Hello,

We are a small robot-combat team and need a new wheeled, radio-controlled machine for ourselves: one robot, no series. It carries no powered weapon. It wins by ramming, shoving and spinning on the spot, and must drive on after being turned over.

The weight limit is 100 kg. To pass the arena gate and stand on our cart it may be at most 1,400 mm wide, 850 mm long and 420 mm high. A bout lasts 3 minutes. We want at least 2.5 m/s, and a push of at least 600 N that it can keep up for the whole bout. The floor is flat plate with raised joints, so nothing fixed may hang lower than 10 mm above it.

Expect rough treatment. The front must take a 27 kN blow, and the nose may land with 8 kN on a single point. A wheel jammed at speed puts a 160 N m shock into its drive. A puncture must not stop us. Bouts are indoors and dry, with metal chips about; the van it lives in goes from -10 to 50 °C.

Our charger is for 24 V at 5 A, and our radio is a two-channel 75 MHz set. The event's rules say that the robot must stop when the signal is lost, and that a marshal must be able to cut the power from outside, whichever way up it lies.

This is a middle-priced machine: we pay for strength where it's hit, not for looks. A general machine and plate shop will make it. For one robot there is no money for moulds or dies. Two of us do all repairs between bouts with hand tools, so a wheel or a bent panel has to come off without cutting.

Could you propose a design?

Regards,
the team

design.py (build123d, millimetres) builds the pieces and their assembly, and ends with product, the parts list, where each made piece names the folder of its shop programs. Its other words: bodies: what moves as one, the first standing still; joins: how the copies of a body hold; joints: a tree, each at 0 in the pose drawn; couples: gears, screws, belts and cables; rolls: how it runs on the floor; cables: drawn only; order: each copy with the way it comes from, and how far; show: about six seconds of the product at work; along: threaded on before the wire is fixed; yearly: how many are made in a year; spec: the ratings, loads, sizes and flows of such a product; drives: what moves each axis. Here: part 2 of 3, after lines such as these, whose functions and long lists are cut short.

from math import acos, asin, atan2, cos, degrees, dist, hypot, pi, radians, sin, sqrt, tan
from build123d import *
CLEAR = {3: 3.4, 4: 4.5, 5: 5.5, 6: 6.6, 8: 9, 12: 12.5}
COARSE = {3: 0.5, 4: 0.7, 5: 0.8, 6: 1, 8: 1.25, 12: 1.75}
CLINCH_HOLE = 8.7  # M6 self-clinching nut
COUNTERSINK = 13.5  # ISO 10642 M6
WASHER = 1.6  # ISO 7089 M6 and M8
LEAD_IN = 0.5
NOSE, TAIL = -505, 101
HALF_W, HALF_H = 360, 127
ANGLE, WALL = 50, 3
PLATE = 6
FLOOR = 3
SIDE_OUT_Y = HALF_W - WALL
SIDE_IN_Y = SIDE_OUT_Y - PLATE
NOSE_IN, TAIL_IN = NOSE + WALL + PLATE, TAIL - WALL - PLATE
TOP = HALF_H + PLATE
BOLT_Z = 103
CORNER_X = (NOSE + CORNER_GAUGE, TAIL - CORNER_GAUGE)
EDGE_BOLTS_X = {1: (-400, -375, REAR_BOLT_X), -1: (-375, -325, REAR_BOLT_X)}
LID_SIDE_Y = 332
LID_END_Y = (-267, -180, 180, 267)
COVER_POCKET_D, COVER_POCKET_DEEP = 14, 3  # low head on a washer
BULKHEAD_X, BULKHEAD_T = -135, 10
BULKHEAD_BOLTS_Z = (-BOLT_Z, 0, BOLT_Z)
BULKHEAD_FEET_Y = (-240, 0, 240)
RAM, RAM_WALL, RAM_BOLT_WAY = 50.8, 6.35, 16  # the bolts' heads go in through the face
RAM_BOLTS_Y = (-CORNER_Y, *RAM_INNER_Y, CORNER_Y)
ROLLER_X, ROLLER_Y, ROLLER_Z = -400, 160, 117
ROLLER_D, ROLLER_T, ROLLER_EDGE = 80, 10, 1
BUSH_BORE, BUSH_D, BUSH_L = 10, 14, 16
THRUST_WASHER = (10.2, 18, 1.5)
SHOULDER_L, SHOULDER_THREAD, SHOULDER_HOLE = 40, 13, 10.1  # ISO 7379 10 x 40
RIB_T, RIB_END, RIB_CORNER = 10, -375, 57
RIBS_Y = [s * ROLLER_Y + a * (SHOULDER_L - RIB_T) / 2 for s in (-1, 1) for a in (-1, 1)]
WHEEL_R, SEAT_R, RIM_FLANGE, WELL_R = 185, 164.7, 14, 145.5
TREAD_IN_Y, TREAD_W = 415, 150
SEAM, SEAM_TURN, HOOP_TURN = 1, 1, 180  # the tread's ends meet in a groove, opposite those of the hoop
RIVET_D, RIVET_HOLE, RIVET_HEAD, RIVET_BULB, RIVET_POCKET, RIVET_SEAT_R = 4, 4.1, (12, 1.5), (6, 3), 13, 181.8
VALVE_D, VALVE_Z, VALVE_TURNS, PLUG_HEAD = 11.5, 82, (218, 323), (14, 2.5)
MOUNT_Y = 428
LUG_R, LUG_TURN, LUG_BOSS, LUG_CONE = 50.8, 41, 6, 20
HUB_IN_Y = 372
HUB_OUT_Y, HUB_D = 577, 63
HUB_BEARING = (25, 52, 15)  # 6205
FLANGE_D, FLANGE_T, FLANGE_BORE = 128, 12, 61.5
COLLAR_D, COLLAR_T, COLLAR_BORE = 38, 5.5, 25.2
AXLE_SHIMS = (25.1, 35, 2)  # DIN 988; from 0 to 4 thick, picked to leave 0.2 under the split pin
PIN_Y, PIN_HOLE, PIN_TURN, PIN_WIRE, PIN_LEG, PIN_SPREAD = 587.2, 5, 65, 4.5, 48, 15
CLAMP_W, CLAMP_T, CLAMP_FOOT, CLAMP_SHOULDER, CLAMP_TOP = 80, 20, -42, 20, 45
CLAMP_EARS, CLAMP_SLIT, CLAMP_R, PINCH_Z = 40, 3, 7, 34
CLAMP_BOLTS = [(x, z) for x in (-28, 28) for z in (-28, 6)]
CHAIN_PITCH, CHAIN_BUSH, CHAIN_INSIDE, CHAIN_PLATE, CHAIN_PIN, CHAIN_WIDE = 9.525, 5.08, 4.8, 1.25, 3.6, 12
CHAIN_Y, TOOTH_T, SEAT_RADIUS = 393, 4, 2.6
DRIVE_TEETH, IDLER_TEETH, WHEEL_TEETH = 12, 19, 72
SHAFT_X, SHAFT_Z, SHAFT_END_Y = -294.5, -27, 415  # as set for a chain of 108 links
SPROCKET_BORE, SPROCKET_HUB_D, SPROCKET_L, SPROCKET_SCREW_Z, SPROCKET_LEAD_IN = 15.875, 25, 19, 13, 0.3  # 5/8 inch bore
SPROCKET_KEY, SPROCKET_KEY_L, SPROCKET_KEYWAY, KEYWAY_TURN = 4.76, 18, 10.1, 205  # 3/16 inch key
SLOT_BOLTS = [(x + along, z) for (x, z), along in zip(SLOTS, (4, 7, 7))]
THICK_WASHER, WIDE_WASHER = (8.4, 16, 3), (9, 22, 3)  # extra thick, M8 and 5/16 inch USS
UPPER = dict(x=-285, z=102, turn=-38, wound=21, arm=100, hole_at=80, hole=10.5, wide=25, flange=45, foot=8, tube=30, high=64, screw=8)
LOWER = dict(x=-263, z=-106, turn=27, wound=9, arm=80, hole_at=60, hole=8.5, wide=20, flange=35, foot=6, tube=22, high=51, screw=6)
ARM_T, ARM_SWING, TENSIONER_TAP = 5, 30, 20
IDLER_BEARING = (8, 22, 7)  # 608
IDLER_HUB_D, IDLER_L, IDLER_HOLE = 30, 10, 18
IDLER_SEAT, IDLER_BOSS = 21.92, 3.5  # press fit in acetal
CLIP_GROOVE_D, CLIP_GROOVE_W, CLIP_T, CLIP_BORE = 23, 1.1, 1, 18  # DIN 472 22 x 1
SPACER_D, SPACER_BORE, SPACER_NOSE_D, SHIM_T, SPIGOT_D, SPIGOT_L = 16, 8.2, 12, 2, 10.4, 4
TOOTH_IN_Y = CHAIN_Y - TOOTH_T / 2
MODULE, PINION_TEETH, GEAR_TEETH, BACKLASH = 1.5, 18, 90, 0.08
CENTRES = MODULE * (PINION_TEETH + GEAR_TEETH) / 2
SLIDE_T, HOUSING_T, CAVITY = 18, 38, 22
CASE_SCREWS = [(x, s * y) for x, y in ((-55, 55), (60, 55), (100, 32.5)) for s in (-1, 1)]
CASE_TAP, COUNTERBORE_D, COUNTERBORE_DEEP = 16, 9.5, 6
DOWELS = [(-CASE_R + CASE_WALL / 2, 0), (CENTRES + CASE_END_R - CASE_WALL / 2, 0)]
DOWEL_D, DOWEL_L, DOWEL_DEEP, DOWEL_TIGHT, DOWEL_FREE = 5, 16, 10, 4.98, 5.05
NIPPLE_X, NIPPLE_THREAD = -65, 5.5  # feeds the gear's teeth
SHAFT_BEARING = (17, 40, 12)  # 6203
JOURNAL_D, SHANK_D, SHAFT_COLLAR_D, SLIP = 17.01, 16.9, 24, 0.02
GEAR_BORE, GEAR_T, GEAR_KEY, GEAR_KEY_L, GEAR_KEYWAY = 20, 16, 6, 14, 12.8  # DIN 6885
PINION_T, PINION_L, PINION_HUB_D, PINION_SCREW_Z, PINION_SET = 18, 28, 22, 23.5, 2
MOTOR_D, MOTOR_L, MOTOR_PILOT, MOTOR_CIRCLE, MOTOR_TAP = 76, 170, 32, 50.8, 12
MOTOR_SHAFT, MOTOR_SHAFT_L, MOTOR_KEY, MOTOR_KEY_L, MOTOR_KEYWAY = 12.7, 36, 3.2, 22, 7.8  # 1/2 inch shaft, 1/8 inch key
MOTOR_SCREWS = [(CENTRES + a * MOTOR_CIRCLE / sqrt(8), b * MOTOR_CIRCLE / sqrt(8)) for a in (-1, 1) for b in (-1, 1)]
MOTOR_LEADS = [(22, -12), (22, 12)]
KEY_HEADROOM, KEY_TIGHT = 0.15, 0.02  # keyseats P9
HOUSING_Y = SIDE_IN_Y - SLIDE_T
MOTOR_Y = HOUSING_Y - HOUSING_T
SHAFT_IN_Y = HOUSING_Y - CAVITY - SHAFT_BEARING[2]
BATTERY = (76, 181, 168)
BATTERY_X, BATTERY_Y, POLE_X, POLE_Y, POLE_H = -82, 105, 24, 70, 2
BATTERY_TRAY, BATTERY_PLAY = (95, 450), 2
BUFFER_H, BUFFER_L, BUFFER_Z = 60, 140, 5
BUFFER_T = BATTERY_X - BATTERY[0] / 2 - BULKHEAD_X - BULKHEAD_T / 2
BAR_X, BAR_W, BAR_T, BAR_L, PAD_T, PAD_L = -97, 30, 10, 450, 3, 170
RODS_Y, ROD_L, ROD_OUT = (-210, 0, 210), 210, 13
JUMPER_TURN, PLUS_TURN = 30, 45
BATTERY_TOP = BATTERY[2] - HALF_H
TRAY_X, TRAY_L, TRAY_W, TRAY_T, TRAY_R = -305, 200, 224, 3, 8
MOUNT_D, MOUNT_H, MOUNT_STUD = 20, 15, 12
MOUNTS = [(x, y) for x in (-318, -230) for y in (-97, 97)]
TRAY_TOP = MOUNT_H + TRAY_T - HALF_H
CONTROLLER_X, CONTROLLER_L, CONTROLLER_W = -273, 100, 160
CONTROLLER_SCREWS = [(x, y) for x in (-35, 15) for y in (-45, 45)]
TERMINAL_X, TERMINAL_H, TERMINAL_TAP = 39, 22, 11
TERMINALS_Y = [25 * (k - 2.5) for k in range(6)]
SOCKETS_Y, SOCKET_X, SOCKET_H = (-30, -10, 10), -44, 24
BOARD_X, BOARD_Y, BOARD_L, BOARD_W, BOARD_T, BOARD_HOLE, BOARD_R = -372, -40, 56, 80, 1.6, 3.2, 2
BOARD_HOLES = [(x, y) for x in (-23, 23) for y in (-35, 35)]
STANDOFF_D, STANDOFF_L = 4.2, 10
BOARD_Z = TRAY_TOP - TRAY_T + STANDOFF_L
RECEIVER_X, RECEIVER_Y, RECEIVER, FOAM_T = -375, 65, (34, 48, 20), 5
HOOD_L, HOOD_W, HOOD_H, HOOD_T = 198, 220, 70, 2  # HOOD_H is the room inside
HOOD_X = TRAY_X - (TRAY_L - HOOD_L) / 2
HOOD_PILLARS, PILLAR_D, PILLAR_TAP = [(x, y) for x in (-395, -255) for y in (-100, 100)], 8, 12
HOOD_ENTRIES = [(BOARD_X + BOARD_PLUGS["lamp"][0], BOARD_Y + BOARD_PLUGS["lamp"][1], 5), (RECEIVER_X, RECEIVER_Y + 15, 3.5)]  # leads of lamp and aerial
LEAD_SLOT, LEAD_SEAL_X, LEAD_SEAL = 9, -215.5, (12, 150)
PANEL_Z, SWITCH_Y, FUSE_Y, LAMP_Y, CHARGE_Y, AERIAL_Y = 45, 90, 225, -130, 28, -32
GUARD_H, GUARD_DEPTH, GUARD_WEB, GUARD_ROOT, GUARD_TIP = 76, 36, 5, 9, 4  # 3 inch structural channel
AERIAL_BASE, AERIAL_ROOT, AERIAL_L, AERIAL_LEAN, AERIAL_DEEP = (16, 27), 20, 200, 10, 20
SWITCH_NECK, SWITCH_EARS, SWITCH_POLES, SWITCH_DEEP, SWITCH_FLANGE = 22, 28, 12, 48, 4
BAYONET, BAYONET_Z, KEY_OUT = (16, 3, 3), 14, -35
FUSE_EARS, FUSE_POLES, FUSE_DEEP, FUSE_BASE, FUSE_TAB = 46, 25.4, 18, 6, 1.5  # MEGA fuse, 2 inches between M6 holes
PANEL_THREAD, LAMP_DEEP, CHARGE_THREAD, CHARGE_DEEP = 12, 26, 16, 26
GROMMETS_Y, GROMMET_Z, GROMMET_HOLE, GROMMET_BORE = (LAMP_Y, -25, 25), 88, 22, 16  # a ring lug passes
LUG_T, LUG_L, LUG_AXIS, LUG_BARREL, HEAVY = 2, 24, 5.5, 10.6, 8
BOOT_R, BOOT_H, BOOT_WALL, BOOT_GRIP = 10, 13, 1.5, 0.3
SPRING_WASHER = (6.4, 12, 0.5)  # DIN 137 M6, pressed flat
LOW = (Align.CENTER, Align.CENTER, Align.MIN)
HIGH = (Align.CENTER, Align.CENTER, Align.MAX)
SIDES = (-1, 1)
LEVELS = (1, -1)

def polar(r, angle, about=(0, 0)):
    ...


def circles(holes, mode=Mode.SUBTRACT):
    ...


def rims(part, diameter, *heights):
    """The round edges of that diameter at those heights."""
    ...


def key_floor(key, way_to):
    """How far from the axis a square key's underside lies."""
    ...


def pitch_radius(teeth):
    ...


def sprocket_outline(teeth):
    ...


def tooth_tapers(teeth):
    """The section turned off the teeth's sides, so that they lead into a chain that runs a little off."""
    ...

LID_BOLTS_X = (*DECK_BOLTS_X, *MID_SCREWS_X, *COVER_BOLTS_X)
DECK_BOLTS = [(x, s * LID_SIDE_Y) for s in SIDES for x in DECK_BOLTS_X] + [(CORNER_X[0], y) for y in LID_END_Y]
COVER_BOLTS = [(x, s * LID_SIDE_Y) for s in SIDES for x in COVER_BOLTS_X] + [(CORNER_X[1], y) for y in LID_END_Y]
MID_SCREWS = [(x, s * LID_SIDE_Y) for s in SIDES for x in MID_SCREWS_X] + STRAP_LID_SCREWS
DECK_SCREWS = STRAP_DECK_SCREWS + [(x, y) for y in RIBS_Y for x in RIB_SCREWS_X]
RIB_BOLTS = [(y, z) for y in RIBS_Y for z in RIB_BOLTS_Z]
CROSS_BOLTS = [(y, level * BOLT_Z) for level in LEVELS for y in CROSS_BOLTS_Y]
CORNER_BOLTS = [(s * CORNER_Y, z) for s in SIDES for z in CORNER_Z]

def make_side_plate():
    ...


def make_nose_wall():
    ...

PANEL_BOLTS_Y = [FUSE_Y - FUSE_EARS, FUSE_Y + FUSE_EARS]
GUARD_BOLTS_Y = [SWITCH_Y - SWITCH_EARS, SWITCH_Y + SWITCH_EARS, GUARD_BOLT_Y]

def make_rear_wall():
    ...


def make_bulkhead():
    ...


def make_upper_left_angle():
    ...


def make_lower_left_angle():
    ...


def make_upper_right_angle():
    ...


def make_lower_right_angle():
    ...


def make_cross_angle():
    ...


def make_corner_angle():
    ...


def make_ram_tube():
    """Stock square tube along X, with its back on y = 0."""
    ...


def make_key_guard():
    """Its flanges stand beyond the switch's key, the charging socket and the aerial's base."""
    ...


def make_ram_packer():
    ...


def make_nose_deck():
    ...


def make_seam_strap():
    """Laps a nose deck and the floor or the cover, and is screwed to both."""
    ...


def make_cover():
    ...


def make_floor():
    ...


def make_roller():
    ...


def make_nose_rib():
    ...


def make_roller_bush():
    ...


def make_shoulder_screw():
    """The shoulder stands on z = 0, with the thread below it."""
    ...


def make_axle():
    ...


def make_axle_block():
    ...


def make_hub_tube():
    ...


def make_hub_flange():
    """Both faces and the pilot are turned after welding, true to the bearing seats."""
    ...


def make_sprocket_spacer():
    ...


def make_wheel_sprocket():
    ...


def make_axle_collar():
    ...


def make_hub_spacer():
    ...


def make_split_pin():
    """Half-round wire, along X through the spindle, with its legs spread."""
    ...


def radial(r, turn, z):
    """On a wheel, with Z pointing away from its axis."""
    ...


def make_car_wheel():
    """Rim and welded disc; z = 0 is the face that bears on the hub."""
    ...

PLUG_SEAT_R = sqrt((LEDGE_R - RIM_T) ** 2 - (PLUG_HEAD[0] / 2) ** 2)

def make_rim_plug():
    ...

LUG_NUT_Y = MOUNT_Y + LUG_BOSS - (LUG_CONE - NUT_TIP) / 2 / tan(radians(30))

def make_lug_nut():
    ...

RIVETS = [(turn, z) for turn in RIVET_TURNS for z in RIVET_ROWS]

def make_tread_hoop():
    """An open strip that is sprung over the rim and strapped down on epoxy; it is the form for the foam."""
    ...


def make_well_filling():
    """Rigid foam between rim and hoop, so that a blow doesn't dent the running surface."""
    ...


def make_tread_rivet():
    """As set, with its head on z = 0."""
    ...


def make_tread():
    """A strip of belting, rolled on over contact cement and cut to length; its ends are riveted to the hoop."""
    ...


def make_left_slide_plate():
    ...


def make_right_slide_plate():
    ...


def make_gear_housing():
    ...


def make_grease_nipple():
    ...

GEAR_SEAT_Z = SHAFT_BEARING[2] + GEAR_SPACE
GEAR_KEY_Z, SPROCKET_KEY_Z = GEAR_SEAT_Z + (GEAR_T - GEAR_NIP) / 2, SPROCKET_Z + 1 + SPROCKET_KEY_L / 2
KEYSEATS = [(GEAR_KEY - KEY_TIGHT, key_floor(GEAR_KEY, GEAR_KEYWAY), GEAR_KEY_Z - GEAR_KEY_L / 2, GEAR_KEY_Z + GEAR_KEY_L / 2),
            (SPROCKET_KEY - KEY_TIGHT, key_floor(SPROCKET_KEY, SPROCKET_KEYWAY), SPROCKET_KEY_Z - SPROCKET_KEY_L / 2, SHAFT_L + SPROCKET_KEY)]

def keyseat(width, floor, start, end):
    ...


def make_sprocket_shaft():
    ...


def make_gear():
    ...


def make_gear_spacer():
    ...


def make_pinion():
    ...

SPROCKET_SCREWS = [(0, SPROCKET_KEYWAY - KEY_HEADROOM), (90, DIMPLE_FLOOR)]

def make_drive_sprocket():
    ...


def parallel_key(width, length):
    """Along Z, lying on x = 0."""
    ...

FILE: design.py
def make_motor_stator():
    """z = 0 is the face; the shaft points to +Z."""
    with BuildPart() as motor:
        Cylinder(MOTOR_D / 2, MOTOR_L, align=HIGH)
        chamfer(motor.edges().filter_by(GeomType.CIRCLE), 1)
        for z in (-12, 22 - MOTOR_L):
            with BuildSketch(Plane.XY.offset(z)):
                Circle(MOTOR_D / 2)
                Circle(MOTOR_D / 2 - 0.6, mode=Mode.SUBTRACT)
            extrude(amount=1, mode=Mode.SUBTRACT)  # seams of the end bells
        Cylinder((MOTOR_PILOT - 0.04) / 2, 3, align=LOW)
        Hole((MOTOR_SHAFT + 0.1) / 2, 14)
        with Locations((0, 0, -14)):
            Cylinder(48.5 / 2, MOTOR_L - 28, align=HIGH, mode=Mode.SUBTRACT)  # room for the armature
        with Locations(*[(x - CENTRES, y) for x, y in MOTOR_SCREWS]):
            Hole(5 / 2, MOTOR_TAP)
        with Locations(*[(x, y, -MOTOR_L) for x, y in MOTOR_LEADS]):
            Cylinder(6, 4, align=HIGH)  # lead bushes at the brush end
    return motor.part


MOTOR_KEY_Z = MOTOR_SHAFT_L - 3 - MOTOR_KEY_L / 2


def make_motor_rotor():
    with BuildPart() as rotor:
        with Locations((0, 0, MOTOR_SHAFT_L)):
            Cylinder((MOTOR_SHAFT - SLIP) / 2, MOTOR_SHAFT_L + 15, align=HIGH)
        chamfer(rims(rotor, MOTOR_SHAFT - SLIP, MOTOR_SHAFT_L), LEAD_IN)
        with Locations((0, 0, -14.2)):
            Cylinder(48 / 2, MOTOR_L - 28.4, align=HIGH)
        extrude(keyseat(MOTOR_KEY - KEY_TIGHT, key_floor(MOTOR_KEY, MOTOR_KEYWAY), MOTOR_KEY_Z - MOTOR_KEY_L / 2, MOTOR_KEY_Z + MOTOR_KEY_L / 2), MOTOR_KEY, mode=Mode.SUBTRACT)
    return rotor.part


# ---------------------------------------------------------------- chain and tensioners


def idler_centre(unit):
    return polar(unit["arm"], unit["turn"], (unit["x"], unit["z"]))


# The chain's round: (centre, teeth, 1 for a wheel inside the loop or -1 for one outside)
CHAIN_WHEELS = [((0, 0), WHEEL_TEETH, 1), (idler_centre(UPPER), IDLER_TEETH, -1), ((SHAFT_X, SHAFT_Z), DRIVE_TEETH, 1), (idler_centre(LOWER), IDLER_TEETH, -1)]


def chain_round():
    """Every pin of the chain, and the angle of one tooth gap of each wheel."""
    runs = []
    for (a, n, s), (b, m, t) in zip(CHAIN_WHEELS, CHAIN_WHEELS[1:] + CHAIN_WHEELS[:1]):
        shift = t * pitch_radius(m) - s * pitch_radius(n)
        runs.append((degrees(atan2(b[1] - a[1], b[0] - a[0]) - asin(shift / dist(a, b))), sqrt(dist(a, b) ** 2 - shift**2)))
    pins, gaps, ahead = [], [], ((LUG_TURN - runs[-1][0] + 90) * WHEEL_TEETH / 360) % 1
    for k, (centre, teeth, sense) in enumerate(CHAIN_WHEELS):
        heading, length = runs[k]
        meet, wrap = runs[k - 1][0] - 90 * sense, (heading - runs[k - 1][0]) * sense % 360 * teeth / 360
        gaps.append(meet + sense * ahead * 360 / teeth)
        while ahead < wrap:
            pins.append(polar(pitch_radius(teeth), meet + sense * ahead * 360 / teeth, centre))
            ahead += 1
        ahead, leave = ahead - wrap, polar(pitch_radius(teeth), heading - 90 * sense, centre)
        while ahead < length / CHAIN_PITCH:
            pins.append(polar(ahead * CHAIN_PITCH, heading, leave))
            ahead += 1
        ahead -= length / CHAIN_PITCH
    return pins, gaps


CHAIN_PINS, TOOTH_GAPS = chain_round()
SHAFT_TURN = KEYWAY_TURN + (TOOTH_GAPS[2] - KEYWAY_TURN) % (360 / DRIVE_TEETH)
PINION_TURN = 180 + 180 / PINION_TEETH - SHAFT_TURN * GEAR_TEETH / PINION_TEETH


def link_plate(height):
    with BuildSketch() as plate:
        with GridLocations(CHAIN_PITCH, 1, 2, 1):
            Circle(height / 2)
        Rectangle(CHAIN_PITCH, 0.7 * height)
    return plate.sketch


def make_chain():
    links = [Location(((a[0] + b[0]) / 2, (a[1] + b[1]) / 2), degrees(atan2(b[1] - a[1], b[0] - a[0]))) for a, b in zip(CHAIN_PINS, CHAIN_PINS[1:] + CHAIN_PINS[:1])]
    inner, outer = CHAIN_INSIDE / 2, CHAIN_INSIDE / 2 + CHAIN_PLATE
    with BuildPart() as chain:
        for places, height, levels in ((links[::2], 9, (inner, -outer)), (links[1::2], 7.8, (outer, -outer - CHAIN_PLATE))):
            with BuildSketch(*[Plane.XY.offset(z) for z in levels]):
                with Locations(*places):
                    add(link_plate(height))
            extrude(amount=CHAIN_PLATE)
        with Locations(*CHAIN_PINS):
            Cylinder(CHAIN_BUSH / 2, CHAIN_INSIDE)
            Cylinder(CHAIN_PIN / 2, CHAIN_WIDE)
    return chain.part


def core_diameter(unit):
    return unit["tube"] - 8


def tensioner_base(unit):
    with BuildPart() as base:
        Cylinder(unit["flange"] / 2, unit["foot"], align=LOW)
        chamfer(rims(base, unit["flange"], unit["foot"]), 1)
        with Locations((-unit["flange"] / 2, 0)):
            Box(7, unit["screw"], unit["foot"], align=LOW, mode=Mode.SUBTRACT)  # notch for a locking pin
        Cylinder(core_diameter(unit) / 2, unit["high"] - ARM_T - 0.1, align=LOW)
        Hole(unit["screw"] / 2, TENSIONER_TAP)
    return base.part


def tensioner_arm(unit):
    """Square tube and arm; the four rubber cords inside are left solid"""
    with BuildPart() as arm:
        with BuildSketch(Plane.XY.offset(unit["foot"] + 0.5)):
            RectangleRounded(unit["tube"], unit["tube"], 4)
            Circle(core_diameter(unit) / 2 + 0.05, mode=Mode.SUBTRACT)
        extrude(amount=unit["high"] - ARM_T - unit["foot"] - 0.5)
        with BuildSketch(Plane.XY.offset(unit["high"])):
            RectangleRounded(unit["tube"], unit["tube"], 4)
            RectangleRounded(unit["arm"] + unit["wide"] / 2, unit["wide"], 3, align=(Align.MIN, Align.CENTER))
            circles([(unit["arm"], 0, unit["hole"]), (unit["hole_at"], 0, unit["hole"])])
        extrude(amount=-ARM_T)
        with Locations((0, 0, unit["high"])), PolarLocations(unit["tube"] / 4, 4):
            Hole(unit["tube"] / 14, 1)  # weld dimples
    return arm.part


def make_idler():
    with BuildPart() as idler:
        extrude(sprocket_outline(IDLER_TEETH), TOOTH_T)
        revolve(tooth_tapers(IDLER_TEETH), Axis.Z, mode=Mode.SUBTRACT)
        with Locations((0, 0, -IDLER_BOSS)):
            Cylinder(IDLER_HUB_D / 2, IDLER_BOSS + IDLER_L, align=LOW)
        Hole(IDLER_HOLE / 2)
        Hole(IDLER_SEAT / 2, IDLER_BEARING[2])
        Cylinder(CLIP_GROOVE_D / 2, CLIP_GROOVE_W, align=HIGH, mode=Mode.SUBTRACT)
        chamfer(rims(idler, IDLER_SEAT, -IDLER_BOSS) + rims(idler, IDLER_HUB_D, -IDLER_BOSS, IDLER_L), LEAD_IN)
    return idler.part


def make_circlip():
    eyes = [polar(CLIP_BORE / 2, s * 24) for s in SIDES]
    with BuildPart() as clip:
        with BuildSketch():
            Circle(CLIP_GROOVE_D / 2)
            Circle(CLIP_BORE / 2, mode=Mode.SUBTRACT)
            circles([(x, y, 4) for x, y in eyes], Mode.ADD)
            circles([(x, y, 2) for x, y in eyes])
            Rectangle(CLIP_GROOVE_D, 4, align=(Align.MIN, Align.CENTER), mode=Mode.SUBTRACT)
        extrude(amount=CLIP_T)
    return clip.part


def spacer_length(unit):
    return HALF_W + unit["high"] - ARM_T - TOOTH_IN_Y - IDLER_BEARING[2]


def idler_spacer(unit, spigot):
    with BuildPart() as spacer:
        Cylinder(SPACER_NOSE_D / 2, SHIM_T, align=LOW)
        with Locations((0, 0, SHIM_T)):
            Cylinder(SPACER_D / 2, spacer_length(unit) - SHIM_T, align=LOW)
        if spigot:
            Cylinder(SPIGOT_D / 2, spacer_length(unit) + spigot, align=LOW)
        Hole(SPACER_BORE / 2)
    return spacer.part


def make_long_idler_spacer():
    return idler_spacer(UPPER, SPIGOT_L)


def make_short_idler_spacer():
    return idler_spacer(LOWER, 0)


def make_idler_shim():
    return ring(SPACER_BORE, SPACER_NOSE_D, SHIM_T)


# ---------------------------------------------------------------- batteries and electrics


def poles(points, top, height):
    """Round terminals with an M6 thread."""
    with Locations(*[(x, y, top) for x, y in points]):
        Cylinder(7, height, align=HIGH)
        Cylinder(6 / 2, TERMINAL_TAP, align=HIGH, mode=Mode.SUBTRACT)


BATTERY_POLES = [(POLE_X, s * POLE_Y) for s in SIDES]
CONTROLLER_POLES = [(TERMINAL_X, y) for y in TERMINALS_Y]
SWITCH_TERMINALS = [(s * SWITCH_POLES, 0) for s in SIDES]
FUSE_TERMINALS = [(s * FUSE_POLES, 0) for s in SIDES]


def make_battery():
    with BuildPart() as battery:
        with BuildSketch():
            RectangleRounded(*BATTERY[:2], 4)
        extrude(amount=BATTERY[2])
        poles(BATTERY_POLES, BATTERY[2] + POLE_H, POLE_H)
    return battery.part


def make_battery_tray():
    with BuildPart() as tray:
        with BuildSketch():
            RectangleRounded(*BATTERY_TRAY, 5)
            with Locations(*[(0, s * BATTERY_Y) for s in SIDES]):
                RectangleRounded(BATTERY[0] + BATTERY_PLAY, BATTERY[1] + BATTERY_PLAY, 3, mode=Mode.SUBTRACT)
            circles([(BAR_X - BATTERY_X, y, CLEAR[8]) for y in RODS_Y])
        extrude(amount=PLATE)
    return tray.part


def make_battery_bar():
    with BuildPart() as bar:
        Box(BAR_L, BAR_W, BAR_T)
        with Locations(*[(y, 0) for y in RODS_Y]):
            Hole(CLEAR[8] / 2)
    return bar.part


def pad(length, width, thickness):
    with BuildPart() as sheet:
        with BuildSketch():
            RectangleRounded(length, width, 2)
        extrude(amount=thickness)
    return sheet.part


def make_battery_pad():
    return pad(BAR_W, PAD_L, PAD_T)


def make_battery_buffer():
    """Takes the battery's weight to the bulkhead when the ram strikes."""
    return pad(BUFFER_L, BUFFER_H, BUFFER_T)


def make_receiver_pad():
    return pad(*RECEIVER[:2], FOAM_T)


STANDOFFS = [(BOARD_X + x, BOARD_Y + y) for x, y in BOARD_HOLES]
TRAY_SCREWS = [(CONTROLLER_X + x, y) for x, y in CONTROLLER_SCREWS] + HOOD_PILLARS


def tray_outline():
    with BuildSketch() as outline:
        with Locations((TRAY_X, 0)):
            RectangleRounded(TRAY_L, TRAY_W, TRAY_R)
        circles([(x, y, CLEAR[6]) for x, y in MOUNTS] + [(x, y, CLEAR[4]) for x, y in TRAY_SCREWS])
    return outline.sketch


def make_electronics_tray():
    with BuildPart() as tray:
        extrude(tray_outline(), TRAY_T)
        with Locations(*STANDOFFS):
            Hole(STANDOFF_D / 2)
    return tray.part


def make_hood():
    """Keeps chips off the electronics. Slots pass the heavy leads; those of lamp and aerial are threaded through before they get their plugs."""
    with BuildPart() as hood:
        Box(HOOD_L, HOOD_W, HOOD_H + HOOD_T, align=LOW)
        Box(HOOD_L - 2 * HOOD_T, HOOD_W - 2 * HOOD_T, HOOD_H, align=LOW, mode=Mode.SUBTRACT)
        with BuildSketch(Plane.YZ.offset(HOOD_L / 2)):
            with Locations(*[(y, 0) for y in TERMINALS_Y]):
                SlotOverall(2 * (TERMINAL_H + LUG_AXIS) + LEAD_SLOT, LEAD_SLOT, rotation=90)
        extrude(amount=-2 * HOOD_T, mode=Mode.SUBTRACT)
        for x, y, d in [(x, y, CLEAR[4]) for x, y in HOOD_PILLARS] + HOOD_ENTRIES:
            with Locations((x - HOOD_X, y, HOOD_H)):
                Hole(d / 2)
    return hood.part


def make_lead_seal():
    """Foam under the controller's lugs, behind the hood's slots."""
    return pad(*LEAD_SEAL, TERMINAL_H)


def make_mixer_board():
    with BuildPart() as board:
        with BuildSketch():
            RectangleRounded(BOARD_L, BOARD_W, BOARD_R)
            circles([(x, y, BOARD_HOLE) for x, y in BOARD_HOLES])
        extrude(amount=BOARD_T)
    return board.part


def make_rubber_mount():
    with BuildPart() as mount:
        Cylinder(MOUNT_D / 2, MOUNT_H)
        Cylinder(6 / 2, MOUNT_H + 2 * MOUNT_STUD)
    return mount.part


def make_controller():
    with BuildPart() as controller:
        Box(CONTROLLER_L, CONTROLLER_W, 6, align=LOW)
        Box(CONTROLLER_L, 116, 16, align=LOW)
        with Locations((-13, 0)):
            with GridLocations(1, 120, 1, 2):
                Box(74, 4, 40, align=LOW)
            with GridLocations(8, 140, 10, 2):
                Box(2, 20, 40, align=LOW)  # cooling fins
        with Locations((-5, 0)), GridLocations(1, 27, 1, 4):
            Cylinder(11, 46, align=LOW)  # capacitors
        with Locations((TERMINAL_X, 0)):
            Box(22, 153, TERMINAL_H - 2, align=LOW)
            with GridLocations(1, 25, 1, 7):
                Box(22, 3, TERMINAL_H + 5, align=LOW)  # barriers
        poles(CONTROLLER_POLES, TERMINAL_H, 2)
        with Locations(*[(SOCKET_X, y) for y in SOCKETS_Y]):
            Box(7, 12, SOCKET_H, align=LOW)  # keyed sockets: 24 V out, left pulse in, right pulse in
        with Locations(*CONTROLLER_SCREWS):
            Hole(4 / 2, 9)
    return controller.part


RECEIVER_SOCKETS = [(-8, -18), (8, -18)]


def make_receiver():
    with BuildPart() as receiver:
        Box(*RECEIVER, align=LOW)
        fillet(receiver.edges().filter_by(Axis.Z), 2)
        with Locations(*RECEIVER_SOCKETS):
            Box(9, 4, RECEIVER[2] + 4, align=LOW)  # keyed servo plugs
    return receiver.part


def make_aerial():
    """The base stands on z = 0; the whip leans away from the wall, toward -X."""
    with BuildPart() as aerial:
        Cylinder(AERIAL_BASE[0] / 2, AERIAL_BASE[1], align=LOW)
        fillet(rims(aerial, *AERIAL_BASE), 2)
        Cylinder(PANEL_THREAD / 2, AERIAL_DEEP, align=HIGH)
        with Locations(Location((0, 0, AERIAL_ROOT), (0, AERIAL_LEAN - 90, 0))):
            Cylinder(4.5, 35, align=LOW)  # loading coil
            Cylinder(1.25, AERIAL_L, align=LOW)
    return aerial.part


def make_charge_socket():
    """The flange stands on z = 0."""
    with BuildPart() as socket:
        Cylinder(CHARGE_THREAD / 2, CHARGE_DEEP, align=HIGH)
        Cylinder(10, 2, align=LOW)
        Cylinder(CHARGE_THREAD / 2, 9, align=LOW)
        with BuildSketch(Plane.XY.offset(9)):
            Circle(6.5)
            with Locations((0, 6.5)):
                Rectangle(2, 3, mode=Mode.SUBTRACT)  # key
        extrude(amount=-7, mode=Mode.SUBTRACT)
    return socket.part


def make_master_switch():
    """z = 0 lies on the wall's inner face, and +Z points into the body."""
    with BuildPart() as switch:
        with BuildSketch():
            Circle(21)
            SlotCenterToCenter(2 * SWITCH_EARS, 16)
            circles([(s * SWITCH_EARS, 0, CLEAR[6]) for s in SIDES])
        extrude(amount=SWITCH_FLANGE)
        Cylinder(20, SWITCH_DEEP - 3, align=LOW)
        Cylinder(SWITCH_NECK / 2, 18, align=HIGH)
        Hole(10.1 / 2, 18)
        with Locations((0, 0, BAYONET_Z - 0.2)):
            Cylinder(BAYONET[0] / 2 + 0.4, BAYONET[2] + 0.4, align=LOW, mode=Mode.SUBTRACT)
            Box(BAYONET[0] + 0.4, BAYONET[1] + 0.4, 40, rotation=(0, 0, -KEY_OUT), align=HIGH, mode=Mode.SUBTRACT)  # way in for the key's bayonet
        poles(SWITCH_TERMINALS, SWITCH_DEEP, 3)
    return switch.part


def make_switch_key():
    with BuildPart() as key:
        Cylinder(10 / 2, 36)
        with BuildSketch(Plane.XZ):
            with Locations((0, -27)):
                RectangleRounded(36, 17, 5)
        extrude(amount=2.5, both=True)
        Cylinder(10 / 2, 22, align=HIGH)
        with Locations((0, 0, BAYONET_Z)):
            Box(*BAYONET, align=LOW)
    return key.part


def make_fuse_holder():
    with BuildPart() as holder:
        with BuildSketch():
            RectangleRounded(2 * FUSE_EARS + 18, 30, 6)
            circles([(s * FUSE_EARS, 0, CLEAR[6]) for s in SIDES])
        extrude(amount=FUSE_BASE)
        with Locations(*FUSE_TERMINALS):
            Box(20, 22, FUSE_DEEP - 2, align=LOW)
        poles(FUSE_TERMINALS, FUSE_DEEP, 2)
    return holder.part


def make_fuse():
    with BuildPart() as fuse:
        with BuildSketch():
            SlotCenterToCenter(2 * FUSE_POLES, 16)
            circles([(x, y, CLEAR[6]) for x, y in FUSE_TERMINALS])
        extrude(amount=FUSE_TAB)
        Box(28, 19, 10)
    return fuse.part


def make_lamp():
    """z = 0 lies on the wall's outer face."""
    with BuildPart() as lamp:
        Cylinder(PANEL_THREAD / 2, LAMP_DEEP, align=HIGH)
        Cylinder(8, 5, align=LOW)
        fillet(rims(lamp, 16, 5), 4)
    return lamp.part


def panel_nut(size):
    with BuildPart() as nut:
        extrude(hexagon(size + 4), 3)
        Hole(size / 2)
    return nut.part


def make_grommet():
    with BuildPart() as grommet:
        Cylinder(GROMMET_HOLE / 2, BULKHEAD_T)
        with Locations(*[(0, 0, s * (BULKHEAD_T / 2 + 1)) for s in SIDES]):
            Cylinder(GROMMET_HOLE / 2 + 1.5, 2)
        Hole(GROMMET_BORE / 2)
    return grommet.part


def make_ring_lug():
    """The tongue lies on z = 0, and the barrel points to +X."""
    with BuildPart() as lug:
        with BuildSketch():
            Circle(7)
            Rectangle(12, 8, align=(Align.MIN, Align.CENTER))
            Circle(6.4 / 2, mode=Mode.SUBTRACT)
        extrude(amount=LUG_T)
        with Locations(Plane((LUG_L, 0, LUG_AXIS), z_dir=(1, 0, 0))):
            Cylinder(LUG_BARREL / 2, LUG_L - 10, align=HIGH)
            Hole((HEAVY + 0.2) / 2, 11)
    return lug.part


def make_terminal_boot():
    """Placed like its lug: the cup covers tongue and bolt, and the sleeve is stretched over the barrel."""
    along = Plane((LUG_L, 0, LUG_AXIS), z_dir=(1, 0, 0))
    with BuildPart() as boot:
        Cylinder(BOOT_R, BOOT_H, align=LOW)
        fillet(rims(boot, 2 * BOOT_R, BOOT_H), BOOT_WALL)
        with Locations(along):
            Cylinder(LUG_BARREL / 2 + BOOT_WALL, LUG_L - BOOT_R + BOOT_WALL, align=HIGH)
            Cylinder((LUG_BARREL - BOOT_GRIP) / 2, LUG_L, align=HIGH, mode=Mode.SUBTRACT)
        Cylinder(BOOT_R - BOOT_WALL, BOOT_H - BOOT_WALL, align=LOW, mode=Mode.SUBTRACT)
        Box(12.2, 8.4, LUG_AXIS, align=(Align.MIN, Align.CENTER, Align.MIN), mode=Mode.SUBTRACT)  # room for the tongue
    return boot.part


# ---------------------------------------------------------------- standard parts

FLATS = {6: 10, 8: 13, 12: 18}
KEY_FLATS = {4: 3, 5: 4, 6: 5, 8: 6}


def hexagon(flats, z=0):
    with BuildSketch(Plane.XY.offset(z)) as outline:
        RegularPolygon(flats / 2, 6, major_radius=False)
    return outline.sketch


def ring(bore, outside, length):
    with BuildPart() as part:
        Cylinder(outside / 2, length, align=LOW)
        Hole(bore / 2)
    return part.part


def hex_head(size, height):
    flats = FLATS[size]
    corner, bevel = flats / sqrt(3), 0.062 * flats
    with BuildPart() as head:
        extrude(hexagon(flats), height)
        with BuildSketch(Plane.XZ):
            Polygon((0, 0), (flats / 2 - 0.01, 0), (corner + 0.01, bevel), (corner + 0.01, height - bevel), (flats / 2 - 0.01, height), (0, height), align=None)
        revolve(axis=Axis.Z, mode=Mode.INTERSECT)
    return head.part


def shank(size, length):
    with BuildPart() as part:
        Cylinder(size / 2, length, align=HIGH)
        chamfer(rims(part, size, -length), min(0.6, 0.12 * size))
    return part.part


def hex_bolt(size, length):
    with BuildPart() as bolt:
        add([hex_head(size, {6: 4, 8: 5.3, 12: 7.5}[size]), shank(size, length)])
    return bolt.part


def hex_nut(size, insert=0):
    height = {6: 5.2, 8: 6.8}[size]
    with BuildPart() as nut:
        add(hex_head(size, height))
        if insert:
            with Locations((0, 0, height)):
                Cone(0.47 * FLATS[size], 0.4 * FLATS[size], insert, align=LOW)
        Hole(size / 2)
    return nut.part


def lock_nut(size):
    return hex_nut(size, 0.3 * size)


def cap_screw(size, length):
    with BuildPart() as screw:
        add(shank(size, length))
        Cylinder({4: 7, 5: 8.5, 8: 13}[size] / 2, size, align=LOW)
        extrude(hexagon(KEY_FLATS[size], size), -0.55 * size, mode=Mode.SUBTRACT)
    return screw.part


def flush_screw(length):
    with BuildPart() as screw:
        add(shank(6, length))
        Cone(3, 6.72, 3.72, align=HIGH)
        extrude(hexagon(4), -2.6, mode=Mode.SUBTRACT)
    return screw.part


def button_screw(length):
    with BuildPart() as screw:
        add(shank(8, length))
        with BuildSketch(Plane.XZ):
            with BuildLine():
                Polyline((2.9, 4.4), (0, 4.4), (0, 0), (7, 0), (7, 0.6))
                RadiusArc((7, 0.6), (2.9, 4.4), -8)
            make_face()
        revolve(axis=Axis.Z)
        extrude(hexagon(5, 4.4), -2.6, mode=Mode.SUBTRACT)
    return screw.part


def low_head_screw():
    with BuildPart() as screw:
        add(shank(6, 12))
        Cylinder(10 / 2, 1.5, align=LOW)
        extrude(hexagon(3, 1.5), -2.5, mode=Mode.SUBTRACT)
    return screw.part


def pan_screw():
    with BuildPart() as screw:
        add(shank(3, 6))
        Cylinder(2.8, 2.4, align=LOW)
        fillet(rims(screw, 5.6, 2.4), 1.2)
    return screw.part


def set_screw(size):
    with BuildPart() as screw:
        add(shank(size, 5))
        extrude(hexagon(size / 2), -2, mode=Mode.SUBTRACT)
    return screw.part


def clinch_nut():
    with BuildPart() as nut:
        Cylinder(11 / 2, 4, align=LOW)
        Cylinder(CLINCH_HOLE / 2, 0.9, align=HIGH)
        Hole(6 / 2)
    return nut.part


def dowel():
    with BuildPart() as pin:
        Cylinder(DOWEL_D / 2, DOWEL_L, align=LOW)
        chamfer(pin.edges().filter_by(GeomType.CIRCLE), LEAD_IN)
    return pin.part


def bearing_rings(bore, outside, width):  # sealed on both sides; balls, cage and seals are left out
    race = bore + 0.32 * (outside - bore)
    return ring(bore, race, width), ring(race + 0.5, outside, width)


# ---------------------------------------------------------------- places

# The body leans forward until its lower rollers stand on the floor
LEAN = degrees(asin((WHEEL_R - ROLLER_D / 2) / hypot(ROLLER_X, ROLLER_Z)) - atan2(ROLLER_Z, -ROLLER_X))
BODY = Pos(0, 0, WHEEL_R) * Rot(0, -LEAN, 0)
UP, DOWN, FORE, AFT, LEFT, RIGHT = (0, 0, 1), (0, 0, -1), (-1, 0, 0), (1, 0, 0), (0, -1, 0), (0, 1, 0)
ENDS = ((-1, NOSE_IN), (1, TAIL_IN))
UNITS = (UPPER, LOWER)


def at(x, y, z, z_way=UP, x_way=None):
    return BODY * Plane((x, y, z), x_dir=x_way or (RIGHT if z_way[0] else AFT), z_dir=z_way).location


def outward(side, x, y, z, turn=0, sense=1):
    """On one side, with Z pointing out (or in, for sense -1) and X turned up from the tail."""
    return at(x, side * y, z, (0, side * sense, 0), (cos(radians(turn)), 0, sin(radians(turn))))


def both(y, points, turn=0, sense=1):
    return [outward(s, x, y, z, turn, sense) for s in SIDES for x, z in points]


def gearbox(side):
    return outward(side, SHAFT_X, SIDE_IN_Y, SHAFT_Z, sense=-1)


def point(x, y, z):
    return [round(v, 3) for v in (BODY * Pos(x, y, z)).position]


def way(x, y, z):
    return [round(v, 6) for v in Vector(x, y, z).rotate(Axis.Y, -LEAN)]


def edge_angle_place(side, level):
    return at(0, side * HALF_W, level * HALF_H, (0, 0, -level) if side == level else (0, -side, 0), AFT)


def on_idlers(y, sense=1):
    return [outward(s, idler_centre(u)[0], y(u), idler_centre(u)[1], gap, sense) for s in SIDES for u, gap in zip(UNITS, TOOTH_GAPS[1::2])]


def on_rollers(offset, sense=1):
    """That far outside each roller's middle."""
    return [outward(s, ROLLER_X, ROLLER_Y + offset, level * ROLLER_Z, 54, sense) for level in LEVELS for s in SIDES]


def on_guard(y):
    return at(TAIL_IN + PLATE + GUARD_WEB, y, PANEL_Z, AFT)


def through_walls(points, offset):
    """At each end wall, that far outside its inner face; a negative offset is for nuts, which face inward."""
    return [at(x + end * max(offset, 0), y, z, (end if offset > 0 else -end, 0, 0)) for (end, x), spots in zip(ENDS, points) for y, z in spots]


AXLE_CENTRE, SHAFT_CENTRE, MOTOR_CENTRE = [(0, 0)], [(SHAFT_X, SHAFT_Z)], [(SHAFT_X + CENTRES, SHAFT_Z)]
EDGE_BOLTS = [(x, level * BOLT_Z) for level in LEVELS for x in EDGE_BOLTS_X[level]]
SIDE_CORNER_BOLTS = [(x, level * BOLT_Z) for x in CORNER_X for level in LEVELS]
WALL_BOLTS = ([(y, z) for y, z in CORNER_BOLTS if z], CORNER_BOLTS)
STUDS = [polar(LUG_R, LUG_TURN + 90 * k) for k in range(4)]
SUNK = (COUNTERSINK - 13.44) / 2
POLE_Z = BATTERY_TOP + POLE_H
BAR_TOP = BATTERY_TOP + PAD_T + BAR_T
# Ring lugs: battery minus and plus, switch out and in, fuse out and in, the controller's row, and both ends of the jumper
LUG_PLACES = [
    *[at(BATTERY_X + POLE_X, s * (BATTERY_Y + POLE_Y), POLE_Z, UP, heading) for s, heading in zip(SIDES, (RIGHT, (*polar(1, PLUS_TURN), 0)))],
    *[at(TAIL_IN - SWITCH_DEEP, SWITCH_Y + s * SWITCH_POLES, PANEL_Z, FORE, (0, s, 0)) for s in SIDES],
    *[at(TAIL_IN - FUSE_DEEP - FUSE_TAB, FUSE_Y + s * FUSE_POLES, PANEL_Z, FORE, (0, s, 0)) for s in SIDES],
    *[at(CONTROLLER_X + x, y, TRAY_TOP + TERMINAL_H) for x, y in CONTROLLER_POLES],
    *[at(BATTERY_X + POLE_X, s * (BATTERY_Y - POLE_Y), POLE_Z, UP, (*polar(1, -s * (90 - JUMPER_TURN)), 0)) for s in SIDES],
]
BOOTED = [*LUG_PLACES[:6], *LUG_PLACES[12:]]  # the controller's row lies between barriers, behind fuse and switch

if __name__ == "__main__":
    m6x12, m6x16, m6x20, m6x25, m8x25, m8x35, m8x50, m12x60 = (hex_bolt(*size) for size in ((6, 12), (6, 16), (6, 20), (6, 25), (8, 25), (8, 35), (8, 50), (12, 60)))
    nut6, nut8, plain_nut, clinch, lug_nut = lock_nut(6), lock_nut(8), hex_nut(8), clinch_nut(), make_lug_nut()
    washer6, washer8, wide_washer = ring(6.4, 12, WASHER), ring(8.4, 16, WASHER), ring(*WIDE_WASHER)
    (hub_inner, hub_outer), (shaft_inner, shaft_outer), (idler_inner, idler_outer) = (bearing_rings(*b) for b in (HUB_BEARING, SHAFT_BEARING, IDLER_BEARING))
    hub_bearings = [outward(s, 0, y, 0) for s in SIDES for y in (HUB_IN_Y, HUB_OUT_Y - HUB_BEARING[2])]
    shaft_bearings = [outward(s, SHAFT_X, y, SHAFT_Z) for s in SIDES for y in (SHAFT_IN_Y, HOUSING_Y)]
    shafts = both(SHAFT_IN_Y, SHAFT_CENTRE, SHAFT_TURN)
    rotors = both(MOTOR_Y, MOTOR_CENTRE, PINION_TURN)
    pinions = both(HOUSING_Y - PINION_SET, MOTOR_CENTRE, PINION_TURN, -1)
    sprockets = both(TOOTH_IN_Y, SHAFT_CENTRE, SHAFT_TURN)
    treads = both(TREAD_IN_Y, AXLE_CENTRE, -LEAN)
    car_wheels = both(MOUNT_Y, AXLE_CENTRE, LUG_TURN)
    arm_face = lambda unit: HALF_W + unit["high"]

    def each(piece, places):
        return [place * piece for place in places]

    assembly = Compound(children=[
        *each(make_side_plate(), [at(0, -SIDE_IN_Y, 0, LEFT), at(0, SIDE_OUT_Y, 0, LEFT)]),  # Side plate
        edge_angle_place(-1, 1) * make_upper_left_angle(),  # Upper left angle-1
        edge_angle_place(-1, -1) * make_lower_left_angle(),  # Lower left angle-1
        edge_angle_place(1, 1) * make_upper_right_angle(),  # Upper right angle-1
        edge_angle_place(1, -1) * make_lower_right_angle(),  # Lower right angle-1
        *each(clinch, [at(x, s * LID_SIDE_Y, level * (HALF_H - WALL), (0, 0, -level)) for s in SIDES for level in LEVELS for x in LID_BOLTS_X]),  # Edge clinch nut
        *each(m6x20, both(HALF_W, EDGE_BOLTS)),  # Edge bolt
        *each(nut6, both(SIDE_IN_Y, EDGE_BOLTS, sense=-1)),  # Edge nut
        at(BULKHEAD_X - BULKHEAD_T / 2, 0, 0, AFT) * make_bulkhead(),  # Bulkhead-1
        *each(m6x20, [outward(s, BULKHEAD_X, HALF_W if z else SIDE_OUT_Y, z) for s in SIDES for z in BULKHEAD_BOLTS_Z]),  # Bulkhead bolt
        at(NOSE_IN - PLATE, 0, 0, AFT) * make_nose_wall(),  # Nose wall-1
        at(TAIL_IN, 0, 0, AFT) * make_rear_wall(),  # Rear wall-1
        *each(make_cross_angle(), [at(x, 0, level * HALF_H, (0, 0, -level), (0, -end * level, 0)) for end, x in ENDS for level in LEVELS]),  # Cross angle
        *each(clinch, [at(x, y, level * (HALF_H - WALL), (0, 0, -level)) for x in CORNER_X for level in LEVELS for y in LID_END_Y]),  # Cross clinch nut
        *each(m6x20, through_walls([CROSS_BOLTS] * 2, PLATE)),  # Cross bolt
        *each(nut6, [place * Pos(0, 0, WALL) for place in through_walls([CROSS_BOLTS] * 2, -1)]),  # Cross nut
        *each(make_corner_angle(), [at(x, s * (HALF_W + WALL), 0, (0, -s, 0), (0, 0, end * s)) for s in SIDES for end, x in ((-1, NOSE), (1, TAIL))]),  # Corner angle
        *each(washer8, both(HALF_W + WALL, SIDE_CORNER_BOLTS)),  # Corner washer
        *each(m8x25, both(HALF_W + WALL + WASHER, SIDE_CORNER_BOLTS)),  # Corner bolt
        *each(nut8, both(SIDE_IN_Y, SIDE_CORNER_BOLTS, sense=-1)),  # Corner nut
        *each(button_screw(20), through_walls(WALL_BOLTS, PLATE + WALL)),  # Wall bolt
        *each(nut8, through_walls(WALL_BOLTS, -1)),  # Wall nut
        at(NOSE, 0, 0, AFT) * make_ram_packer(),  # Ram packer-1
        at(NOSE, 0, 0, UP, RIGHT) * make_ram_tube(),  # Ram tube-1
        *each(button_screw(30), [at(NOSE - RAM_WALL, y, 0, FORE) for y in RAM_BOLTS_Y]),  # Ram bolt
        *each(nut8, [at(NOSE_IN, y, 0, AFT) for y in RAM_BOLTS_Y]),  # Ram nut
        *each(make_nose_deck(), [at(0, 0, level * HALF_H, (0, 0, level)) for level in LEVELS]),  # Nose deck
        *each(m6x16, [at(x, y, level * TOP, (0, 0, level)) for level in LEVELS for x, y in DECK_BOLTS]),  # Deck bolt
        *each(make_seam_strap(), [at(0, 0, level * HALF_H, (0, 0, -level)) for level in LEVELS]),  # Seam strap
        *each(make_nose_rib(), [at(0, y + RIB_T / 2, 0, LEFT) for y in RIBS_Y]),  # Nose rib
        *each(m6x20, [at(NOSE_IN - PLATE, y, z, FORE) for y, z in RIB_BOLTS]),  # Rib bolt
        *each(flush_screw(16), [at(x, y, level * (TOP - SUNK), (0, 0, level)) for level in LEVELS for x, y in DECK_SCREWS]),  # Deck screw
        *each(make_roller(), on_rollers(0)),  # Roller
        *each(make_roller_bush(), on_rollers(-BUSH_L / 2)),  # Roller bush
        *each(ring(*THRUST_WASHER), on_rollers(RIB_T - SHOULDER_L / 2) + on_rollers(SHOULDER_L / 2 - RIB_T, -1)),  # Thrust washer
        *each(make_shoulder_screw(), on_rollers(-SHOULDER_L / 2)),  # Shoulder screw
        *each(nut8, on_rollers(-SHOULDER_L / 2, -1)),  # Roller nut
        at(0, 0, -HALF_H - FLOOR) * make_floor(),  # Floor-1

        *each(m6x12, [at(x, y, -HALF_H - FLOOR, DOWN) for x, y in MID_SCREWS + COVER_BOLTS]),  # Floor bolt
        *each(m6x16, [at(BULKHEAD_X, y, -HALF_H - FLOOR, DOWN) for y in BULKHEAD_FEET_Y]),  # Bulkhead foot bolt
        at(0, 0, HALF_H) * make_cover(),  # Cover-1
        *each(washer6, [at(x, y, TOP) for x, y in COVER_BOLTS] + [at(x, y, TOP - COVER_POCKET_DEEP) for x, y in MID_SCREWS]),  # Cover washer
        *each(m6x16, [at(x, y, TOP + WASHER) for x, y in COVER_BOLTS]),  # Cover bolt
        *each(low_head_screw(), [at(x, y, TOP - COVER_POCKET_DEEP + WASHER) for x, y in MID_SCREWS]),  # Cover screw
        outward(-1, 0, 0, 0, PIN_TURN) * make_axle(),  # Axle-1
        *each(make_axle_block(), [at(0, CLAMP_T - SIDE_IN_Y, 0, LEFT), at(0, SIDE_IN_Y, 0, LEFT)]),  # Axle block
        *each(washer8, both(SIDE_OUT_Y, CLAMP_BOLTS)),  # Block washer
        *each(m8x25, both(SIDE_OUT_Y + WASHER, CLAMP_BOLTS)),  # Block bolt
        *each(cap_screw(8, 40), [at(CLAMP_EARS / 2, s * (SIDE_IN_Y - CLAMP_T / 2), PINCH_Z, AFT) for s in SIDES]),  # Pinch screw
        *each(make_hub_spacer(), both(SIDE_OUT_Y, AXLE_CENTRE)),  # Hub spacer
        *each(make_hub_tube(), both(HUB_IN_Y, AXLE_CENTRE)),  # Hub tube
        *each(make_hub_flange(), both(MOUNT_Y - FLANGE_T, AXLE_CENTRE, LUG_TURN)),  # Hub flange
        *each(hub_inner, hub_bearings),  # Hub bearing inner ring
        *each(hub_outer, hub_bearings),  # Hub bearing outer ring
        *each(make_sprocket_spacer(), both(TOOTH_IN_Y + TOOTH_T, AXLE_CENTRE, LUG_TURN)),  # Sprocket spacer
        *each(make_wheel_sprocket(), both(TOOTH_IN_Y, AXLE_CENTRE, LUG_TURN)),  # Wheel sprocket
        *each(m12x60, both(TOOTH_IN_Y, STUDS, sense=-1)),  # Wheel bolt
        *each(make_car_wheel(), car_wheels),  # Car wheel
        *each(make_tread_hoop(), both(TREAD_IN_Y, AXLE_CENTRE, HOOP_TURN - LEAN)),  # Tread hoop
        *each(make_well_filling(), both(MOUNT_Y, AXLE_CENTRE, -LEAN)),  # Well filling
        *each(make_rim_plug(), [p * radial(PLUG_SEAT_R, turn, VALVE_Z) for p in car_wheels for turn in VALVE_TURNS]),  # Rim plug
        *each(make_tread(), treads),  # Tread
        *each(make_tread_rivet(), [p * radial(RIVET_SEAT_R, turn, z) for p in treads for turn, z in RIVETS]),  # Tread rivet
        *each(lug_nut, both(LUG_NUT_Y, STUDS)),  # Lug nut
        *each(make_axle_collar(), both(HUB_OUT_Y, AXLE_CENTRE)),  # Axle collar
        *each(ring(*AXLE_SHIMS), both(HUB_OUT_Y + COLLAR_T, AXLE_CENTRE)),  # Axle shims
        *each(make_split_pin(), both(PIN_Y, AXLE_CENTRE, PIN_TURN)),  # Split pin
        gearbox(-1) * make_left_slide_plate(),  # Left slide plate-1
        gearbox(1) * make_right_slide_plate(),  # Right slide plate-1
        *each(make_gear_housing(), both(HOUSING_Y, SHAFT_CENTRE, sense=-1)),  # Gear housing
        *each(make_grease_nipple(), [gearbox(s) * Pos(NIPPLE_X, 0, SLIDE_T + HOUSING_T) for s in SIDES]),  # Grease nipple
        *each(dowel(), [gearbox(s) * Pos(x, y, SLIDE_T + DOWEL_DEEP - 1 - DOWEL_L) for s in SIDES for x, y in DOWELS]),  # Dowel
        *each(cap_screw(5, 25), [gearbox(s) * Pos(x, y, COUNTERBORE_DEEP) * Rot(180, 0, 0) for s in SIDES for x, y in CASE_SCREWS]),  # Case screw
        *each(make_motor_stator(), both(MOTOR_Y, MOTOR_CENTRE)),  # Motor stator
        *each(make_motor_rotor(), rotors),  # Motor rotor
        *each(cap_screw(5, 20), [gearbox(s) * Pos(x, y, SLIDE_T + CAVITY + COUNTERBORE_DEEP) * Rot(180, 0, 0) for s in SIDES for x, y in MOTOR_SCREWS]),  # Motor screw
        *each(parallel_key(MOTOR_KEY, MOTOR_KEY_L), [p * Pos(key_floor(MOTOR_KEY, MOTOR_KEYWAY), 0, MOTOR_KEY_Z) for p in rotors]),  # Motor key
        *each(make_pinion(), pinions),  # Pinion
        *each(set_screw(4), [p * Pos(0, (MOTOR_SHAFT - SLIP) / 2 + 5, PINION_SCREW_Z) * Rot(-90, 0, 0) for p in pinions]),  # Pinion set screw
        *each(make_sprocket_shaft(), shafts),  # Sprocket shaft
        *each(shaft_inner, shaft_bearings),  # Shaft bearing inner ring
        *each(shaft_outer, shaft_bearings),  # Shaft bearing outer ring
        *each(parallel_key(GEAR_KEY, GEAR_KEY_L), [p * Pos(KEYSEATS[0][1], 0, GEAR_KEY_Z) for p in shafts]),  # Gear key
        *each(make_gear(), [p * Pos(0, 0, GEAR_SEAT_Z) for p in shafts]),  # Gear
        *each(make_gear_spacer(), [p * Pos(0, 0, GEAR_SEAT_Z + GEAR_T) for p in shafts]),  # Gear spacer
        *each(parallel_key(SPROCKET_KEY, SPROCKET_KEY_L), [p * Pos(KEYSEATS[1][1], 0, SPROCKET_KEY_Z) for p in shafts]),  # Sprocket key
        *each(make_drive_sprocket(), sprockets),  # Drive sprocket
        *each(set_screw(5), [p * radial(tip + 5, turn, SPROCKET_SCREW_Z) for p in sprockets for turn, tip in SPROCKET_SCREWS]),  # Sprocket set screw
        *each(ring(*THICK_WASHER), both(SIDE_OUT_Y, SLOT_BOLTS[:1])),  # Slot washer
        *each(wide_washer, both(SIDE_OUT_Y, SLOT_BOLTS[1:])),  # Wide slot washer
        *each(m8x25, [outward(s, x, SIDE_OUT_Y + (WIDE_WASHER if k else THICK_WASHER)[2], z) for s in SIDES for k, (x, z) in enumerate(SLOT_BOLTS)]),  # Slot bolt
        *each(make_chain(), [at(0, s * CHAIN_Y, 0, LEFT) for s in SIDES]),  # Chain
        *each(tensioner_base(UPPER), both(HALF_W, [(UPPER["x"], UPPER["z"])], UPPER["turn"])),  # Upper tensioner base
        *each(tensioner_arm(UPPER), both(HALF_W, [(UPPER["x"], UPPER["z"])], UPPER["turn"])),  # Upper tensioner arm
        *each(m8x25, both(SIDE_IN_Y, [(UPPER["x"], UPPER["z"])], sense=-1)),  # Upper tensioner bolt
        *each(tensioner_base(LOWER), both(HALF_W, [(LOWER["x"], LOWER["z"])], LOWER["turn"])),  # Lower tensioner base
        *each(tensioner_arm(LOWER), both(HALF_W, [(LOWER["x"], LOWER["z"])], LOWER["turn"])),  # Lower tensioner arm
        *each(m6x20, both(SIDE_IN_Y, [(LOWER["x"], LOWER["z"])], sense=-1)),  # Lower tensioner bolt
        *each(make_idler(), on_idlers(lambda u: TOOTH_IN_Y)),  # Idler
        *each(idler_inner, on_idlers(lambda u: TOOTH_IN_Y)),  # Idler bearing inner ring
        *each(idler_outer, on_idlers(lambda u: TOOTH_IN_Y)),  # Idler bearing outer ring
        *each(make_circlip(), on_idlers(lambda u: TOOTH_IN_Y - (CLIP_GROOVE_W + CLIP_T) / 2)),  # Idler circlip
        *each(make_long_idler_spacer(), both(TOOTH_IN_Y + IDLER_BEARING[2], [idler_centre(UPPER)])),  # Long idler spacer
        *each(make_short_idler_spacer(), both(TOOTH_IN_Y + IDLER_BEARING[2], [idler_centre(LOWER)])),  # Short idler spacer
        *each(washer8, on_idlers(arm_face)),  # Idler washer
        *each(m8x50, both(arm_face(UPPER) + WASHER, [idler_centre(UPPER)])),  # Long idler bolt
        *each(m8x35, both(arm_face(LOWER) + WASHER, [idler_centre(LOWER)])),  # Short idler bolt
        *each(make_idler_shim(), on_idlers(lambda u: TOOTH_IN_Y, -1)),  # Idler shim
        *each(nut8, on_idlers(lambda u: TOOTH_IN_Y - SHIM_T, -1)),  # Idler nut
        at(BATTERY_X, 0, -HALF_H) * make_battery_tray(),  # Battery tray-1
        *each(shank(8, ROD_L), [at(BAR_X, y, ROD_L - ROD_OUT - HALF_H - FLOOR) for y in RODS_Y]),  # Tie rod
        *each(plain_nut, [at(BAR_X, y, PLATE - HALF_H) for y in RODS_Y]),  # Tray nut
        *each(nut8, [at(BAR_X, y, -HALF_H - FLOOR, DOWN) for y in RODS_Y]),  # Rod foot nut
        *each(make_battery(), [at(BATTERY_X, s * BATTERY_Y, -HALF_H) for s in SIDES]),  # Battery
        *each(make_battery_buffer(), [at(BULKHEAD_X + BULKHEAD_T / 2, s * BATTERY_Y, BUFFER_Z, AFT) for s in SIDES]),  # Battery buffer
        *each(make_battery_pad(), [at(BAR_X, s * BATTERY_Y, BATTERY_TOP) for s in SIDES]),  # Battery pad
        at(BAR_X, 0, BAR_TOP - BAR_T / 2, UP, RIGHT) * make_battery_bar(),  # Battery bar-1
        *each(nut8, [at(BAR_X, y, BAR_TOP) for y in RODS_Y]),  # Bar nut
        *each(make_ring_lug(), LUG_PLACES),  # Ring lug
        *each(ring(*SPRING_WASHER), [place * Pos(0, 0, LUG_T) for place in LUG_PLACES]),  # Terminal washer
        *each(m6x12, [place * Pos(0, 0, LUG_T + SPRING_WASHER[2]) for place in LUG_PLACES]),  # Terminal bolt
        *each(make_terminal_boot(), BOOTED),  # Terminal boot
        *each(make_rubber_mount(), [at(x, y, MOUNT_H / 2 - HALF_H) for x, y in MOUNTS]),  # Rubber mount
        *each(nut6, [at(x, y, -HALF_H - FLOOR, DOWN) for x, y in MOUNTS]),  # Mount foot nut
        *each(nut6, [at(x, y, TRAY_TOP) for x, y in MOUNTS]),  # Mount top nut
        at(0, 0, TRAY_TOP - TRAY_T) * make_electronics_tray(),  # Electronics tray-1
        at(CONTROLLER_X, 0, TRAY_TOP) * make_controller(),  # Motor controller-1
        *each(cap_screw(4, 10), [at(x, y, TRAY_TOP - TRAY_T, DOWN) for x, y in TRAY_SCREWS]),  # Tray screw
        *each(ring(3, STANDOFF_D, STANDOFF_L), [at(x, y, TRAY_TOP - TRAY_T) for x, y in STANDOFFS]),  # Standoff
        at(BOARD_X, BOARD_Y, BOARD_Z) * make_mixer_board(),  # Mixer board-1
        *each(pan_screw(), [at(x, y, BOARD_Z + BOARD_T) for x, y in STANDOFFS]),  # Board screw
        at(RECEIVER_X, RECEIVER_Y, TRAY_TOP) * make_receiver_pad(),  # Receiver pad-1
        at(RECEIVER_X, RECEIVER_Y, TRAY_TOP + FOAM_T) * make_receiver(),  # Receiver-1
        at(LEAD_SEAL_X, 0, TRAY_TOP) * make_lead_seal(),  # Lead seal-1
        *each(ring(4, PILLAR_D, HOOD_H), [at(x, y, TRAY_TOP) for x, y in HOOD_PILLARS]),  # Hood pillar
        at(HOOD_X, 0, TRAY_TOP) * make_hood(),  # Hood-1
        *each(cap_screw(4, 10), [at(x, y, TRAY_TOP + HOOD_H + HOOD_T) for x, y in HOOD_PILLARS]),  # Hood screw
        at(TAIL_IN, SWITCH_Y, PANEL_Z, FORE) * make_master_switch(),  # Master switch-1
        at(TAIL_IN, SWITCH_Y, PANEL_Z, FORE) * make_switch_key(),  # Switch key-1
        at(TAIL_IN, FUSE_Y, PANEL_Z, FORE) * make_fuse_holder(),  # Fuse holder-1
        at(TAIL_IN - FUSE_DEEP, FUSE_Y, PANEL_Z, FORE) * make_fuse(),  # Fuse-1
        *each(m6x20, [at(TAIL_IN + PLATE, y, PANEL_Z, AFT) for y in PANEL_BOLTS_Y]),  # Panel bolt
        at(TAIL_IN + PLATE, 0, PANEL_Z, DOWN, RIGHT) * make_key_guard(),  # Key guard-1
        *each(m6x25, [on_guard(y) for y in GUARD_BOLTS_Y]),  # Guard bolt
        *each(nut6, [at(TAIL_IN - t, y, PANEL_Z, FORE) for y, t in zip(PANEL_BOLTS_Y + GUARD_BOLTS_Y, [FUSE_BASE] * 2 + [SWITCH_FLANGE] * 2 + [0])]),  # Panel nut
        on_guard(AERIAL_Y) * make_aerial(),  # Aerial-1
        at(TAIL_IN, AERIAL_Y, PANEL_Z, FORE) * panel_nut(PANEL_THREAD),  # Aerial nut-1
        on_guard(CHARGE_Y) * make_charge_socket(),  # Charge socket-1
        at(TAIL_IN, CHARGE_Y, PANEL_Z, FORE) * panel_nut(CHARGE_THREAD),  # Socket nut-1
        at(TAIL_IN + PLATE, LAMP_Y, PANEL_Z, AFT) * make_lamp(),  # Power lamp-1
        at(TAIL_IN, LAMP_Y, PANEL_Z, FORE) * panel_nut(PANEL_THREAD),  # Lamp nut-1
        *each(make_grommet(), [at(BULKHEAD_X, y, GROMMET_Z, AFT) for y in GROMMETS_Y]),  # Grommet
    ])


# ---------------------------------------------------------------- product


def batch(name, count, k=0):
    """The k-th set of count copies."""
    return [f"{name}-{k * count + n + 1}" for n in range(count)]


def one(k, *names):
    return [f"{name}-{k + 1}" for name in names]


def made(name, material, finish, **more):
    return {name: {"folder": name.lower().replace(" ", "_"), "material": material, "finish": finish, **more}}


def standard(size, *names, finish="zinc steel"):
    return {name: {"bought": size, "finish": finish} for name in names}


def bought(name, sold_as, material, finish, grams, **more):
    return {name: {"bought": sold_as, "material": material, "finish": finish, "grams": grams, **more}}


def thread(size, start, end, male=False):
    return {"male": male, "d": size, "pitch": COARSE[size], "from": list(start), "to": list(end)}


def fine_thread(size, length):
    """Along Z: a panel fitting's, below z = 0, or its nut's."""
    return [{"male": length < 0, "d": size, "pitch": 1, "from": [0, 0, 0], "to": [0, 0, length]}]
